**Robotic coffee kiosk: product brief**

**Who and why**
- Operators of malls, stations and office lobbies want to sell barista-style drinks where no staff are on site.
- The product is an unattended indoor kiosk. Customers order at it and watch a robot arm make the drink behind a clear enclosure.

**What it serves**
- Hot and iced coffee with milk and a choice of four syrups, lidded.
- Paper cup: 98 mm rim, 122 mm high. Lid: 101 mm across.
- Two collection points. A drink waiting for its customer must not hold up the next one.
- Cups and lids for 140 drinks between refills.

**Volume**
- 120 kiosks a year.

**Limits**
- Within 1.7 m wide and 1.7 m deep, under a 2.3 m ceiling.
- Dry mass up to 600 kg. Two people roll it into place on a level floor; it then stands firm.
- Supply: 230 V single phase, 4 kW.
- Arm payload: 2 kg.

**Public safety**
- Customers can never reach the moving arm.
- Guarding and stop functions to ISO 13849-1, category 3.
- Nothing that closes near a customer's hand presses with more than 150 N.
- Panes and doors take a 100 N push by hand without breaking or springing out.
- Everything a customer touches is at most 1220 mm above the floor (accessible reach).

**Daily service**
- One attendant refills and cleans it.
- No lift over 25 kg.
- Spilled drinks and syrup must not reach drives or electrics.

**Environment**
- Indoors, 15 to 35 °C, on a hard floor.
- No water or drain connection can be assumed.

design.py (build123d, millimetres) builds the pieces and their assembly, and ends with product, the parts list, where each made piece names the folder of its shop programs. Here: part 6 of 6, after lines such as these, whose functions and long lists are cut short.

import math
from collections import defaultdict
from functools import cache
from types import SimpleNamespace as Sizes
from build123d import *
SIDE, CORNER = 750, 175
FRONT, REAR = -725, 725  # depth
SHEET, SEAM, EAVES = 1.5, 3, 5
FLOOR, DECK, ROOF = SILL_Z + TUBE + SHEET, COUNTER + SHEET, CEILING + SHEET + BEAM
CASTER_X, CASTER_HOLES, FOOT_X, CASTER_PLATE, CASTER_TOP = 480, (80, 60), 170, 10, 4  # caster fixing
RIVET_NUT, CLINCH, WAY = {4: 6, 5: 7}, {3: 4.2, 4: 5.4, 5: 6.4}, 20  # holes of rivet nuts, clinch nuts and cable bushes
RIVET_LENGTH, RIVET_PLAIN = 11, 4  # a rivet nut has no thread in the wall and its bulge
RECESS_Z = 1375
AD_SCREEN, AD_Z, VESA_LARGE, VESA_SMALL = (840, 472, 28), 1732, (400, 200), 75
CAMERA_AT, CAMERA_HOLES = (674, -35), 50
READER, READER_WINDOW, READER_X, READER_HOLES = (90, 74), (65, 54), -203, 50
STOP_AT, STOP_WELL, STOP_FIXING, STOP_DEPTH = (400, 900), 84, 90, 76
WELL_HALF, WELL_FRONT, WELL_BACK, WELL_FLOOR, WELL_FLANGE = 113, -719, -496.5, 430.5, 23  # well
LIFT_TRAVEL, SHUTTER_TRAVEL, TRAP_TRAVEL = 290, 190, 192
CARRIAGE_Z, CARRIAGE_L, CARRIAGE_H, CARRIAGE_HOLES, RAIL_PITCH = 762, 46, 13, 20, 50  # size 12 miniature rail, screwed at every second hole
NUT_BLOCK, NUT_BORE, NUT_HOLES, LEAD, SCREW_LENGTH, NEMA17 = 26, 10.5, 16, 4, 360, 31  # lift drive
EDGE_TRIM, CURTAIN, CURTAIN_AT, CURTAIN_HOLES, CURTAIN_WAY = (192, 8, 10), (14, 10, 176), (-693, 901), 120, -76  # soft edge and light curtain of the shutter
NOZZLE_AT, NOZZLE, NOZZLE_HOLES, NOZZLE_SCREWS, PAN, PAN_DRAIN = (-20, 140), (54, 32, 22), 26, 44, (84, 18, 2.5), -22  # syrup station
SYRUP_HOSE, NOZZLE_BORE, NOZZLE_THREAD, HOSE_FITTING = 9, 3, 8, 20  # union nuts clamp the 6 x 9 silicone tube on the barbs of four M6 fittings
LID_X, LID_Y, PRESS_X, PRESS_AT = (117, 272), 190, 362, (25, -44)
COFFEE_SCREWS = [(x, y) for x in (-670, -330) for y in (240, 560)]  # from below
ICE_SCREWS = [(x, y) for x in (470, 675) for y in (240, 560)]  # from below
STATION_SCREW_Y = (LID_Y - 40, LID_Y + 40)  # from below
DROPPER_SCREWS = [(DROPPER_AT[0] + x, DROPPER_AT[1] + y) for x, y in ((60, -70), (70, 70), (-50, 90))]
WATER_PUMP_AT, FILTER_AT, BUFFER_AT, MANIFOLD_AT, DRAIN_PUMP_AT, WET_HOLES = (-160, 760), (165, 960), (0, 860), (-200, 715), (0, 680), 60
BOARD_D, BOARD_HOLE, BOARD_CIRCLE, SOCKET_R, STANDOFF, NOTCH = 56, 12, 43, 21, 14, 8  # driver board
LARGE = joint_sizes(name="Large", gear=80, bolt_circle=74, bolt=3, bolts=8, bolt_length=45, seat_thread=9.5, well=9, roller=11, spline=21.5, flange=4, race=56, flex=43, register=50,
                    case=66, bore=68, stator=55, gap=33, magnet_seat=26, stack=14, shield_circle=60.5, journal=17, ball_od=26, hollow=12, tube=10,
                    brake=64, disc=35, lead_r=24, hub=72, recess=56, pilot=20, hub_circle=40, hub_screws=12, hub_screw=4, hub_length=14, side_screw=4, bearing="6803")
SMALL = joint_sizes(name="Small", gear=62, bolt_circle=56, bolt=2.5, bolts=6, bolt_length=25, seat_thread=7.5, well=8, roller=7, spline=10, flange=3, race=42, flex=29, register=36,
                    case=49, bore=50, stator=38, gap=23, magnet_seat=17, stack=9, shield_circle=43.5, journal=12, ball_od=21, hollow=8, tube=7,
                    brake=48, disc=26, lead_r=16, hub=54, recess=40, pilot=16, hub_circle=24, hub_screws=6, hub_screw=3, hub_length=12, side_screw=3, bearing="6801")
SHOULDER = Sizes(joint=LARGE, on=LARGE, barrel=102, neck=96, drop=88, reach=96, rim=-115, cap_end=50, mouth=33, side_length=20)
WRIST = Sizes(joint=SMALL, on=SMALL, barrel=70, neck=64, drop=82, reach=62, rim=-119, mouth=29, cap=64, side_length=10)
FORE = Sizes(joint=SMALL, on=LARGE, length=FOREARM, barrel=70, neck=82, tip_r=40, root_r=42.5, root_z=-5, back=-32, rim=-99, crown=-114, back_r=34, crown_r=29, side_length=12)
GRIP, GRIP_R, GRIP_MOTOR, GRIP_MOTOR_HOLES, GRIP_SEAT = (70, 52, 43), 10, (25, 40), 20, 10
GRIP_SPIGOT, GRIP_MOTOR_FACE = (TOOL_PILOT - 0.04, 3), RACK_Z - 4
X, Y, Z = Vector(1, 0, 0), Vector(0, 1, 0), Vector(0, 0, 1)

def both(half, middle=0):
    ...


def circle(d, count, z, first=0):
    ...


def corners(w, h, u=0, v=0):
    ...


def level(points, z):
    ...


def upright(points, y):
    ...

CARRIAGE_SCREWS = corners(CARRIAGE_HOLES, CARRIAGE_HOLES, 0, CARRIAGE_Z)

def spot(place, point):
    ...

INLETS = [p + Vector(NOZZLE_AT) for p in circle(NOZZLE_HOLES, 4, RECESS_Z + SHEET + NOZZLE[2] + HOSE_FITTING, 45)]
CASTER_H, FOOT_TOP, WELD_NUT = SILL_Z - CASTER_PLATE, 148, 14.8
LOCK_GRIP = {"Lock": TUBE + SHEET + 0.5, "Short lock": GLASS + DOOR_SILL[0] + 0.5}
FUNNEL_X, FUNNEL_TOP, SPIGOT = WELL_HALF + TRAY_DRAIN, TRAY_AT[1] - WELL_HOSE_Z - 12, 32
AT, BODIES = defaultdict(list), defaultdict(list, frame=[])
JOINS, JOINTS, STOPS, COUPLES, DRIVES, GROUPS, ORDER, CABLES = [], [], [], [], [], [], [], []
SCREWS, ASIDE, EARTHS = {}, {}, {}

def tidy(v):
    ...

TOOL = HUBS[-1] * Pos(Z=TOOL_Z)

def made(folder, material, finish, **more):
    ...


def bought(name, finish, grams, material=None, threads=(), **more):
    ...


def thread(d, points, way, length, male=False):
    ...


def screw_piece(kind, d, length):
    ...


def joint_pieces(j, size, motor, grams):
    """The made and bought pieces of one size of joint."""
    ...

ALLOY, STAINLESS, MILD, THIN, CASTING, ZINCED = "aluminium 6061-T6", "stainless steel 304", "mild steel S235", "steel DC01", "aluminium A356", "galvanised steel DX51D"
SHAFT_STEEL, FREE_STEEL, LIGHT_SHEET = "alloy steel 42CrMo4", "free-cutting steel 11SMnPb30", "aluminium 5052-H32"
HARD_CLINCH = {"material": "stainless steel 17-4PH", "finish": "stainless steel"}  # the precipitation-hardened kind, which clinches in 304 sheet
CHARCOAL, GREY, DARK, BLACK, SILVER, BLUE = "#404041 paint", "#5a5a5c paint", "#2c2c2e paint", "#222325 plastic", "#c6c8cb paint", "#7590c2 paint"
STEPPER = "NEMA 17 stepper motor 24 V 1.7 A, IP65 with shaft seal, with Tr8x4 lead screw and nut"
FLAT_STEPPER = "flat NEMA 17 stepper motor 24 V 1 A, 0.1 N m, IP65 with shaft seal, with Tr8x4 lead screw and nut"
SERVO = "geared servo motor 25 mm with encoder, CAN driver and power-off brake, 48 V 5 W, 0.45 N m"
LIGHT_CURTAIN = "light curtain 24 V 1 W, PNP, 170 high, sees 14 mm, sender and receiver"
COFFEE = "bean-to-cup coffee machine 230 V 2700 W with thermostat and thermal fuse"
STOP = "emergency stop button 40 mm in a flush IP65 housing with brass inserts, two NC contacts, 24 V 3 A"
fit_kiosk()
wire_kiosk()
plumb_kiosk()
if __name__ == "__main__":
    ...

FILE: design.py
    # Supply rails, all from a 3 x 4 mm2 cord through the gland and the 32 A, 30 mA breaker. The cord's earth goes on to the earth terminals, and from
    # there by a wire of its own to a stud on the electrical plate, rear deck, front skin, each side panel and each door.
    #   230 V, 17 A at most: fused terminals to coffee machine (16 A fuse), ice maker (4 A), refrigerator (2 A) and both supplies (4 A each).
    #     The rail devices stand under a hood in a bay of their own, and cables leave it for the wet side through two grommets.
    #   48 V, 10 A: arm supply, two contactors in series, arm controller (charges the bus through a resistor first, and limits it to 8 A), then one harness of
    #     0.75 mm2 for 48 V and a twisted pair for CAN from driver board to driver board through the hollow joints, ending at the gripper's servo and its brake.
    #     Each board passes the 8 A on, feeds its motor (three phases; large 5 A rated and 7.3 A peak, small 1.5 A) and its brake (0.15 A, halved once
    #     released) by short leads, and reads the motor's and the output's code disc with a sensor on each of its faces. Every CAN node runs on a crystal.
    #   24 V, 20 A, of which 13 are used: logic supply, fuse terminals, then safety relay with its sensors and coils (2 A), arm controller's logic (1 A), computer (6.3 A) and station
    #     board (8 A). The board feeds four fans, the downlights and the drain pump, and reads four well sensors, two light curtains, the barrels' low-level
    #     switches, the waste barrel's float and three leak probes; each of the last three kinds stops the water pump and sales. Through the drive contactor
    #     it feeds two shutters, four syrup pumps (whose turns it counts against each bottle), the water pump, and the bus to lid press, lid dispensers and
    #     cup dropper; through a safe contact of the relay as well, each well's lift and trap. The computer feeds and runs both screens, card reader and
    #     camera, and talks to arm controller, ice maker and coffee machine, which watches its own milk and grounds.
    #     Like sockets of the station board have one pin-out: steppers JST XH 4, sensors XH 3, syrup and water pumps XH 2, relay status XH 6,
    #     fans, downlights and drain pump VH 2, stations VH 4, computer PH 3.
    #   Safety, category 3: the stop button, four door sensors, two guard switches, two shutter sensors and two trap sensors go to the safety relay in two
    #     channels each. Each contactor has an output of its own and reports back by a mirror contact; one that has welded bars the next start. The stop
    #     button or an open door drops all three contactors, and so every drive. The arm keeps its power while at each hatch the shutter or the trap is
    #     sensed shut, so that it works on during a hand-over; a well's lift and trap have power only while its shutter is sensed shut. A shutter closes only
    #     while its light curtain is clear and goes down again when that is broken; its edge is soft, and its motor cannot give more than 100 N. The relay first
    #     tells arm controller and station board to brake under power, and drops the contactors 0.3 s later; the brakes then close on joints that stand
    #     still, and the controller keeps each joint's count of turns.
    product = {
        "name": "Robot coffee kiosk",
        "yearly": 120,
        "pieces": {
            **{name: made(name.lower().replace(" ", "_"), MILD, CHARCOAL) for name in (
                "Rear post", "Middle post", "Side post", "Front post", "Cross rail", "Front rail", "Short rail", "Drilled rail", "Side rail", "Stub rail",
                "Floor joist", "Roof beam", "Cross beam", "Arm plate", "Sensor tab", "Door dog", "Door rib", "Side cross rib", "Rear cross rib")},
            "Caster plate": made("caster_plate", MILD, CHARCOAL, threads=thread(8, level(corners(*CASTER_HOLES), CASTER_PLATE / 2), -Z, CASTER_PLATE)),
            **{name: made(name.lower().replace(" ", "_"), THIN, CHARCOAL) for name in (
                "Front skin", "Left side panel", "Right side panel", "Side door", "Rear door", "Nose plate")},
            **{name: made(name.lower().replace(" ", "_"), LIGHT_SHEET, CHARCOAL) for name in ("Roof top", "Front band", "Rear band", "Ceiling")},
            **{name: made(name.lower().replace(" ", "_"), ZINCED, "zinc steel") for name in ("Floor plate", "Electrical plate", "Pump plate")},
            **{name: made(name.lower().replace(" ", "_"), STAINLESS, "stainless steel") for name in ("Nozzle head", "Gripper lid", "Finger", "Deck rim", "Platform rim", "Trap base",
                "Wide vent rim", "Narrow vent rim", "Bin stand", "Bin shelf")},
            **{name: made(name.lower().replace(" ", "_"), STAINLESS, "#6c6c6e paint") for name in ("Well", "Well cheek", "Well floor", "Well sill", "Tray shelf")},
            **{name: made(name.lower().replace(" ", "_"), STAINLESS, CHARCOAL) for name in ("Front deck", "Rear deck", "Station shelf")},
            **{name: made(name.lower().replace(" ", "_"), STAINLESS, DARK) for name in ("Shutter bar", "Cup catcher")},
            **{name: made(name.lower().replace(" ", "_"), ALLOY, CHARCOAL) for name in ("Door stile", "Door sill", "Door head")},
            "Lift carrier": made("lift_carrier", LIGHT_SHEET, DARK),
            "Trap": made("trap", LIGHT_SHEET, DARK),
            "Mains hood": made("mains_hood", LIGHT_SHEET, "aluminium"),
            **{name: made(name.lower().replace(" ", "_"), CASTING, SILVER) for name in ("Base", "Shoulder", "Upper arm", "Forearm", "Wrist")},
            **{name: made(name.lower().replace(" ", "_"), "PA12", BLUE) for name in ("Shoulder cap", "Upper arm cover", "Forearm cover")},
            "Wrist cap": made("wrist_cap", "PA12", "#7d88a6 paint"),
            **{name: made(name.lower().replace(" ", "_"), ALLOY, "aluminium") for name in ("Tool flange", "Gripper body", "Nut block")},
            **{f"Seam band {d}": made(f"seam_band_{d}", "rubber EPDM", "#85878a rubber") for d in (SHOULDER.neck, FORE.neck, WRIST.neck)},
            "Back wall": made("back_wall", THIN, GREY),
            "Recess panel": made("recess_panel", THIN, "#38383a paint"),
            "Glazing": made("glazing", "acrylic", "clear"),
            "Cell door": made("cell_door", "acrylic", "clear"),
            "Stop strip": made("stop_strip", "acrylic", "clear"),
            "Glazing rail": made("glazing_rail", "aluminium 6063-T6", CHARCOAL),
            "Fascia": made("fascia", "ABS", BLACK),
            "Hatch bezel": made("hatch_bezel", "ABS", BLACK),
            "Shutter": made("shutter", "acrylic", "clear"),
            "Shutter guide": made("shutter_guide", "acetal (POM)", "black plastic"),
            "Drain pan": made("drain_pan", "acetal (POM)", "black plastic"),
            "Drip tray": made("drip_tray", "acetal (POM)", "black plastic"),
            "Lift stop": made("lift_stop", "acetal (POM)", "black plastic"),
            "Bearing spacer": made("bearing_spacer", FREE_STEEL, "steel"),
            "Pinion": made("pinion", "stainless steel 303", "stainless steel"),
            "Rack": made("rack", "brass C360", "brass"),
            "Finger pad": made("finger_pad", "rubber EPDM", "grey rubber"),
            "Driver board": made("driver_board", "FR4", "green"),
            "Station board": made("station_board", "FR4", "green"),
            **joint_pieces(LARGE, "17, long cup, high torque", "55 x 14, 48 V 200 W, 0.64 N m", (170, 140, 280, 35, 65, 165, 32, 160, 15)),
            **joint_pieces(SMALL, 11, "38 x 9, 48 V 50 W, 0.16 N m", (70, 55, 100, 10, 20, 58, 13, 70, 8)),
            **{name: screw_piece(*size) for name, size in SCREWS.items()},
            "Nut M4": {"bought": "ISO4032 M4"},
            "Nut M6": bought("serrated flange nut DIN 6923 M6", "zinc steel", 3.3, "steel", thread(6, [(0, 0, 0)], Z, 6)),
            "Weld nut": {"bought": "ISO4032 M16"},
            "Nut M12": {"bought": "ISO4035 M12x1"},
            "Nut M16": {"bought": "ISO4035 M16"},
            "Nut M20": {"bought": "ISO4035 M20x1.5"},
            "Clinch nut M3": {"bought": "CLINCH M3", **HARD_CLINCH},
            "Clinch nut M4": {"bought": "CLINCH M4", **HARD_CLINCH},
            "Clinch nut M5": {"bought": "CLINCH M5"},
            "Clinch standoff M3x10": {"bought": "STANDOFF M3x10"},
            "Clinch standoff M3x20": {"bought": "STANDOFF M3x20", **HARD_CLINCH},
            "Dowel 3x8": {"bought": "ISO2338 3x8"},
            "Dowel 6x12": {"bought": "ISO2338 6x12"},
            "Dowel 6x20": {"bought": "ISO2338 6x20"},
            "Weld stud": bought("weld stud M6 x 50 on a round base", "steel", 16, MILD, thread(6, [Z * 2], Z, 48, True)),
            "Spacer sleeve": bought("spacer sleeve 14 x 6.4 x 36", "zinc steel", 34, "steel"),
            **{f"Rivet nut M{d}": bought(f"blind rivet nut M{d}, knurled, with flush head", "zinc steel", 0.3 * d, "steel", thread(d, [Z * RIVET_PLAIN], Z, RIVET_LENGTH - RIVET_PLAIN))
               for d in RIVET_NUT},
            "Earth stud": bought("weld stud M4 x 10 on a round base", "stainless steel", 7, STAINLESS, thread(4, [Z * 2], Z, 8, True)),
            "Cable bush": bought("cable bush for a 20 hole", "black rubber", 0.6, "rubber EPDM"),  # its retaining barb is left off
            "Earth lug": bought("ring terminal M4 for an earth wire", "tinned copper", 1, "copper"),
            "Earth lock washer": bought("toothed lock washer DIN 6797 A 4.3", "zinc steel", 0.1, "spring steel"),
            "Board standoff": bought("hexagon standoff M2.5 x 14, male and female", "brass", 1.8, "brass", thread(2.5, [(0, 0, 0)], -Z, 6, True) + thread(2.5, [Z * STANDOFF], -Z, 7)),
            "Gripper motor": bought(SERVO, "steel", 82, "steel", thread(2, circle(GRIP_MOTOR_HOLES, 2, GRIP_MOTOR_FACE), -Z, 5)),
            "Gripper motor shaft": bought(SERVO, "steel", 1.8, "steel"),
            "Caster": bought("twin-wheel swivel caster 75 mm, 25 trail, 250 kg", "black plastic", 750, "steel"),  # swivel and wheels are drawn as one piece
            "Levelling foot": bought("levelling foot M16 x 100", "zinc steel", 340, "steel", thread(16, [Z * FOOT_TOP], -Z, 88, True)),
            "Fixed hinge leaf": bought("surface hinge 50 x 46, 180 degrees", "black paint", 38, "zinc"),
            "Door hinge leaf": bought("surface hinge 50 x 46, 180 degrees", "black paint", 34, "zinc"),
            **{f"{kind} body": bought(f"quarter-turn cam lock M20, grip {grip:g}, with detent", "chrome", round(1.4 * grip), "zinc", thread(20, [(0, 0, 0)], -Z, grip - 2, True))
               for kind, grip in LOCK_GRIP.items()},
            **{f"{kind} plug": bought(f"quarter-turn cam lock M20, grip {grip:g}, with detent", "chrome", round(0.8 * grip), "zinc", thread(4, [-Z * (grip + 2.8)], Z, 10))
               for kind, grip in LOCK_GRIP.items()},
            "Lock cam": bought("straight cam 46 for a quarter-turn lock", "zinc steel", 22, "steel"),
            "Door sensor": bought("M12 fail-safe inductive sensor 24 V, 4 mm", "chrome", 25, "brass", thread(12, [(0, 0, 0)], -Z, 20, True)),
            "Shutter sensor": bought("M12 fail-safe inductive sensor 24 V, 8 mm, short", "chrome", 23, "brass", thread(12, [(0, 0, 0)], -Z, 20, True)),
            "Trap sensor": bought("M12 fail-safe inductive sensor 24 V, 8 mm", "chrome", 30, "brass", thread(12, [(0, 0, 0)], -Z, 20, True)),
            **{name: bought(LIGHT_CURTAIN, "black paint", 45, "aluminium", thread(3, [(0, 0, z) for z in both(CURTAIN_HOLES / 2)], -X, 7.5)) for name in ("Curtain sender", "Curtain receiver")},
            "Edge trim": bought("soft edge trim for a 4 pane, cut to length", "black rubber", 12, "rubber EPDM"),
            "Guard switch": bought("coded magnetic safety switch 24 V, two channels", "red plastic", 25, "PBT-GF30"),
            "Guard magnet": bought("coded magnet for a safety switch, self-adhesive", "black plastic", 12, "PBT-GF30"),
            "Well sensor": bought("M12 photoelectric sensor 24 V, PNP, range set from 2 to 120 mm", "chrome", 25, "brass", thread(12, [(0, 0, 0)], -Z, 20, True)),
            "Stop housing": bought(STOP, "yellow plastic", 130, "PA6 V0", thread(4, level(corners(STOP_FIXING, STOP_FIXING), 0), Z, 10)),
            "Stop button": bought(STOP, "red plastic", 25, "PA6 V0"),  # drawn fast in its housing
            "Cable gland": bought("cable gland M20", "black plastic", 15, "PA6", thread(20, [(0, 0, 0)], -Z, 13, True)),
            "Drain fitting": bought("bulkhead drain fitting M12 with its sealing ring", "stainless steel", 20, STAINLESS, thread(12, [(0, 0, 0)], -Z, 12, True)),
            "Drain funnel": bought("bulkhead funnel elbow M20 with sealing ring and barb for 9 hose", "black plastic", 25, "PP", thread(20, [-X * FUNNEL_X], -X, 14, True)),
            "Hose fitting": bought("hose fitting M6 with sealing ring, barb and union nut for 6 x 9 tube, 10 bar", "stainless steel", 14, STAINLESS, thread(6, [(0, 0, 0)], -Z, 6, True)),
            "Inlet filter": bought("washable mesh filter for a 120 opening, framed in magnet strip", "black plastic", 40, "ferrite magnet"),
            "Grommet": bought("open grommet for a 60 hole", "black rubber", 8, "rubber EPDM"),
            "Lead grommet": bought("silicone grommet 3 x 4.5 x 8", "black rubber", 0.1, "silicone"),
            "Fan": bought("fan 120 x 25, 24 V 3 W", "black plastic", 150, "PBT-GF30"),  # rotor and frame are drawn as one piece
            "Downlight": bought("LED downlight 125 mm, 24 V 7 W", "white plastic", 220, "PC"),
            "Camera": bought("network camera 24 V 4 W", "chrome", 450, "aluminium", thread(4, [(0, y, 0) for y in both(CAMERA_HOLES / 2)], -Z, 9)),
            "Advertising screen": bought("38 inch display panel 24 V 60 W", "#1b1817 plastic", 7500, "glass", thread(6, level(corners(*VESA_LARGE), 0), Z, 12)),
            "Order screen": bought("10 inch touch screen 24 V 8 W", "#555557 plastic", 650, "aluminium", thread(4, level(corners(VESA_SMALL, VESA_SMALL), 0), Z, 7)),
            "Order display": bought("10 inch touch screen 24 V 8 W", "#dcdadc plastic", 100, "glass"),
            "Card reader": bought("card and QR code reader 24 V 3 W", "#38393b plastic", 130, "ABS", thread(4, circle(READER_HOLES, 2, 0), Z, 7)),
            "Reader window": bought("card and QR code reader 24 V 3 W", "white plastic", 15, "glass"),
            "Cup": bought("paper cup 98 x 122", "#808082 plastic", 14, "card", prop=True),
            "Coffee machine": bought(COFFEE, "#48484a paint", 27000, "steel", thread(6, level(COFFEE_SCREWS, DECK), Z, 14)),
            "Coffee niche": bought(COFFEE, BLACK, 300, "ABS"),
            "Coffee spout": bought(COFFEE, "white plastic", 250, "PP"),
            "Coffee tray": bought(COFFEE, GREY, 1300, "ABS"),
            "Hopper": bought(COFFEE, "#4a3a30 plastic", 550, "copolyester"),
            "Ice maker": bought("ice maker and dispenser 230 V 300 W, 60 kg a day, dosed over RS-485", "#646466 paint", 28000, "steel", thread(6, level(ICE_SCREWS, DECK), Z, 14)),
            "Cup dropper": bought("cup dropper 24 V 15 W with a carousel for four magazines", "#505052 plastic", 3500, "ABS", thread(4, level(DROPPER_SCREWS, RECESS_Z + SHEET), Z, 10)),
            "Cup tube": bought("lift-off magazine for fifty cups, with retaining fingers", "clear", 360, "PETG"),
            "Lid dispenser": bought("lid dispenser 24 V 10 W, 80 lids", "#8c8c8e paint", 2800, "steel", thread(4, [(0, y - LID_Y, 0) for y in STATION_SCREW_Y], Z, 10)),
            "Lid press": bought("lid press 24 V 20 W, 180 stroke", DARK, 2600, "steel", thread(4, [(0, y - LID_Y, 0) for y in STATION_SCREW_Y], Z, 10)),
            "Refrigerator": bought("side milk refrigerator 20 L, 230 V 80 W, 2 to 6 C, with milk pump, rinse valve and level sensor", "white paint", 16000, "steel"),
            "Water barrel": bought("water barrel 19 L", "#9cc4e4 plastic", 750, "PET"),
            "Waste barrel": bought("waste water barrel 50 L, square", "blue plastic", 2200, "HDPE"),
            "Suction lance": bought("suction lance with cap, float valve and low-level switch 24 V", "white plastic", 110, "PP"),
            "Waste cap": bought("tank cap with hose opening, dip tube and float switch 24 V", "black plastic", 150, "PP"),
            "Leak probe": bought("floor leak sensor 24 V, PNP", "white plastic", 40, "PP"),
            "Water manifold": bought("push-fit manifold for five 8 hoses, on brass inserts", "white plastic", 70, "acetal (POM)", thread(5, circle(WET_HOLES, 2, 0), Z, 10)),
            "Grounds bin": bought("bin 15 L", "grey plastic", 700, "PP"),
            "Bin lid": bought("lid with a 170 neck for a bin of 15 L", "grey plastic", 250, "PP"),
            "Chute sleeve": bought("flanged rubber duct sleeve 160", "black rubber", 85, "rubber EPDM"),
            "Syrup cap": bought("bottle cap with dip tube, filtered vent and union nut for 6 x 9 tube", "white plastic", 30, "PP"),
            "Syrup bottle": bought("syrup bottle 2 L", "#b8763a plastic", 90, "PET"),
            "Syrup pump": bought("peristaltic pump 24 V 5 W, 120 mL/min at 1 bar, with nipples and union nuts for 6 x 9 tube", "white plastic", 130, "PP"),
            "Water pump": bought("diaphragm pump 24 V 30 W with pressure switch at 3 bar, on brass inserts", "black plastic", 900, "PP", thread(5, circle(WET_HOLES, 2, 0), Z, 10)),
            "Drain pump": bought("self-priming diaphragm pump 24 V 30 W, 5 L/min, with pressure switch at 2 bar, on brass inserts", "black plastic", 900, "PP", thread(5, circle(WET_HOLES, 2, 0), Z, 10)),
            "Water filter": bought("water filter cartridge with head, on brass inserts", "white plastic", 1200, "PP", thread(5, circle(WET_HOLES, 2, 0), Z, 10)),
            "Buffer tank": bought("pressure buffer tank 5 L with diaphragm, 6 bar, on brass inserts", "white plastic", 700, "PP", thread(5, circle(WET_HOLES, 2, 0), Z, 10)),
            "Lift rail": bought("miniature linear guide size 12", "steel", 220, "steel"),
            "Trap rail": bought("miniature linear guide size 12", "steel", 155, "steel"),

            "Lift carriage": bought("miniature linear guide size 12", "steel", 54, "steel", thread(3, upright(CARRIAGE_SCREWS, WELL_BACK - CARRIAGE_H), Y, 3.5)),
            "Stepper": bought(STEPPER, "black paint", 280, "steel", thread(3, level(corners(NEMA17, NEMA17), 0), -Z, 4.5)),
            "Lead screw": bought(STEPPER, "stainless steel", 130, STAINLESS),
            "Lead nut": bought(STEPPER, "brass", 13, "brass"),
            "Flat stepper": bought(FLAT_STEPPER, "black paint", 130, "steel", thread(3, level(corners(NEMA17, NEMA17), 0), -Z, 4.5)),
            "Shutter screw": bought(FLAT_STEPPER, "stainless steel", 125, STAINLESS),
            "Trap screw": bought(FLAT_STEPPER, "stainless steel", 95, STAINLESS),
            "Flat lead nut": bought(FLAT_STEPPER, "brass", 13, "brass"),
            "DIN rail": bought("top-hat rail 35 x 7.5", "zinc steel", 150, "steel"),
            "Breaker": bought("two-pole overcurrent and earth-leakage breaker 230 V 32 A 30 mA", "white plastic", 220, "PA6 V0"),
            "Terminal block": bought("fused terminal block 230 V 32 A with earth terminals", "grey plastic", 260, "PA6 V0"),
            "Earth terminals": bought("row of ten earth terminals", "green plastic", 150, "PA6 V0"),
            "Fuse terminals": bought("row of four fuse terminals 24 V: 2 A, 1 A, 6.3 A and 8 A", "grey plastic", 90, "PA6 V0"),
            "Contactor": bought("two-pole safety contactor 48 V DC 25 A with mirror contact, coil 24 V", "grey plastic", 380, "PA6 V0"),
            "Drive contactor": bought("safety contactor 24 V DC 25 A with mirror contact, coil 24 V", "grey plastic", 380, "PA6 V0"),
            "Safety relay": bought("configurable two-channel safety relay 24 V, PL e, 28 inputs, three delayed outputs, two safe contacts 4 A", "yellow plastic", 390, "PA6 V0"),
            "Arm supply": bought("rail power supply 230 V to 48 V 480 W", "aluminium", 1500, "aluminium"),
            "Logic supply": bought("rail power supply 230 V to 24 V 480 W", "aluminium", 1500, "aluminium"),
            "Arm controller": bought("motion controller 48 V with CAN, soft start, brake chopper and stop input", "black paint", 1100, "aluminium"),
            "Computer": bought("industrial computer 24 V 30 W with cellular modem", "aluminium", 1300, "aluminium")},
        "bodies": dict(BODIES),
        "joins": JOINS,
        "joints": JOINTS,
        "stops": STOPS,
        "couples": COUPLES,
        "drives": DRIVES,
        "tools": [{"on": "Tool flange-1", "at": tidy(spot(TOOL, Z * GRIP[2])), "payload_kg": 2}],
        "cables": CABLES,
        "order": GROUPS + ORDER,
        "show": [
            {"move": {"J2": -70, "J3": -165, "J4": -95, "grip": -20}, "seconds": 1.3},  # unfolds
            {"move": {"J1": 52, "J2": -89, "J3": -195, "J4": -106, "J5": 52}, "seconds": 0.6},
            {"move": {"J1": 66, "J2": -77, "J3": -175, "J4": -98, "J5": 66}, "seconds": 0.4},  # under the syrup nozzles
            {"move": {"J1": 52, "J2": -89, "J3": -195, "J4": -106, "J5": 52, "J6": 25}, "seconds": 0.4},  # the swirl that mixes the syrup in
            {"move": {"J6": -25}, "seconds": 0.3},
            {"move": {"J1": -60.8, "J2": -72.6, "J3": -166.9, "J4": -94.3, "J5": 64.2, "J6": 0}, "seconds": 0.9},
            {"move": {"J2": -55.8, "J3": -169.1, "J4": -113.3}, "seconds": 0.3},  # down to the right lift
            {"move": {"grip": 78}, "seconds": 0.5},
            {"move": {"J1": -66.9, "J2": -58.1, "J3": -182.1, "J4": -124, "J5": 58.1}, "seconds": 0.2},  # backs straight off the cup
            {"move": {"J1": -77, "J2": -56.8, "J3": -195.9, "J4": -139.1, "J5": 48}, "seconds": 0.2},
            {"move": {"J2": -90, "J3": -190, "J4": -100, "J5": 20, "right lift": 50}, "seconds": 0.5},
            {"move": {"J1": 125, "J5": 30, "right lift": 200}, "seconds": 1.5},
            {"move": {"J1": 143.7, "J2": -46.6, "J3": -122.4, "J4": -75.8, "J5": 128.7, "right lift": LIFT_TRAVEL, "right trap": TRAP_TRAVEL}, "seconds": 2.4},  # the trap shuts over the cup
            {"move": {"J1": 136.9, "J2": -34.8, "J3": -99, "J4": -64.2, "J5": 121.9, "right shutter": SHUTTER_TRAVEL / 2}, "seconds": 1.2},
            {"move": {"grip": -24, "right shutter": SHUTTER_TRAVEL}, "seconds": 1.2}],  # the arm takes the next cup while the hatch opens
        "spec": {"size": [2 * SIDE, REAR - FRONT, ROOF + SHEET], "grams": 470000,
                 "volts": 230, "watts": 4000,
                 "flows": [{"of": "syrup", "bar": 0.5, "in": tidy(p - Z * 2), "out": tidy(p - Z * (HOSE_FITTING + NOZZLE[2] + 2)), "bore": 2.5} for p in INLETS]}}
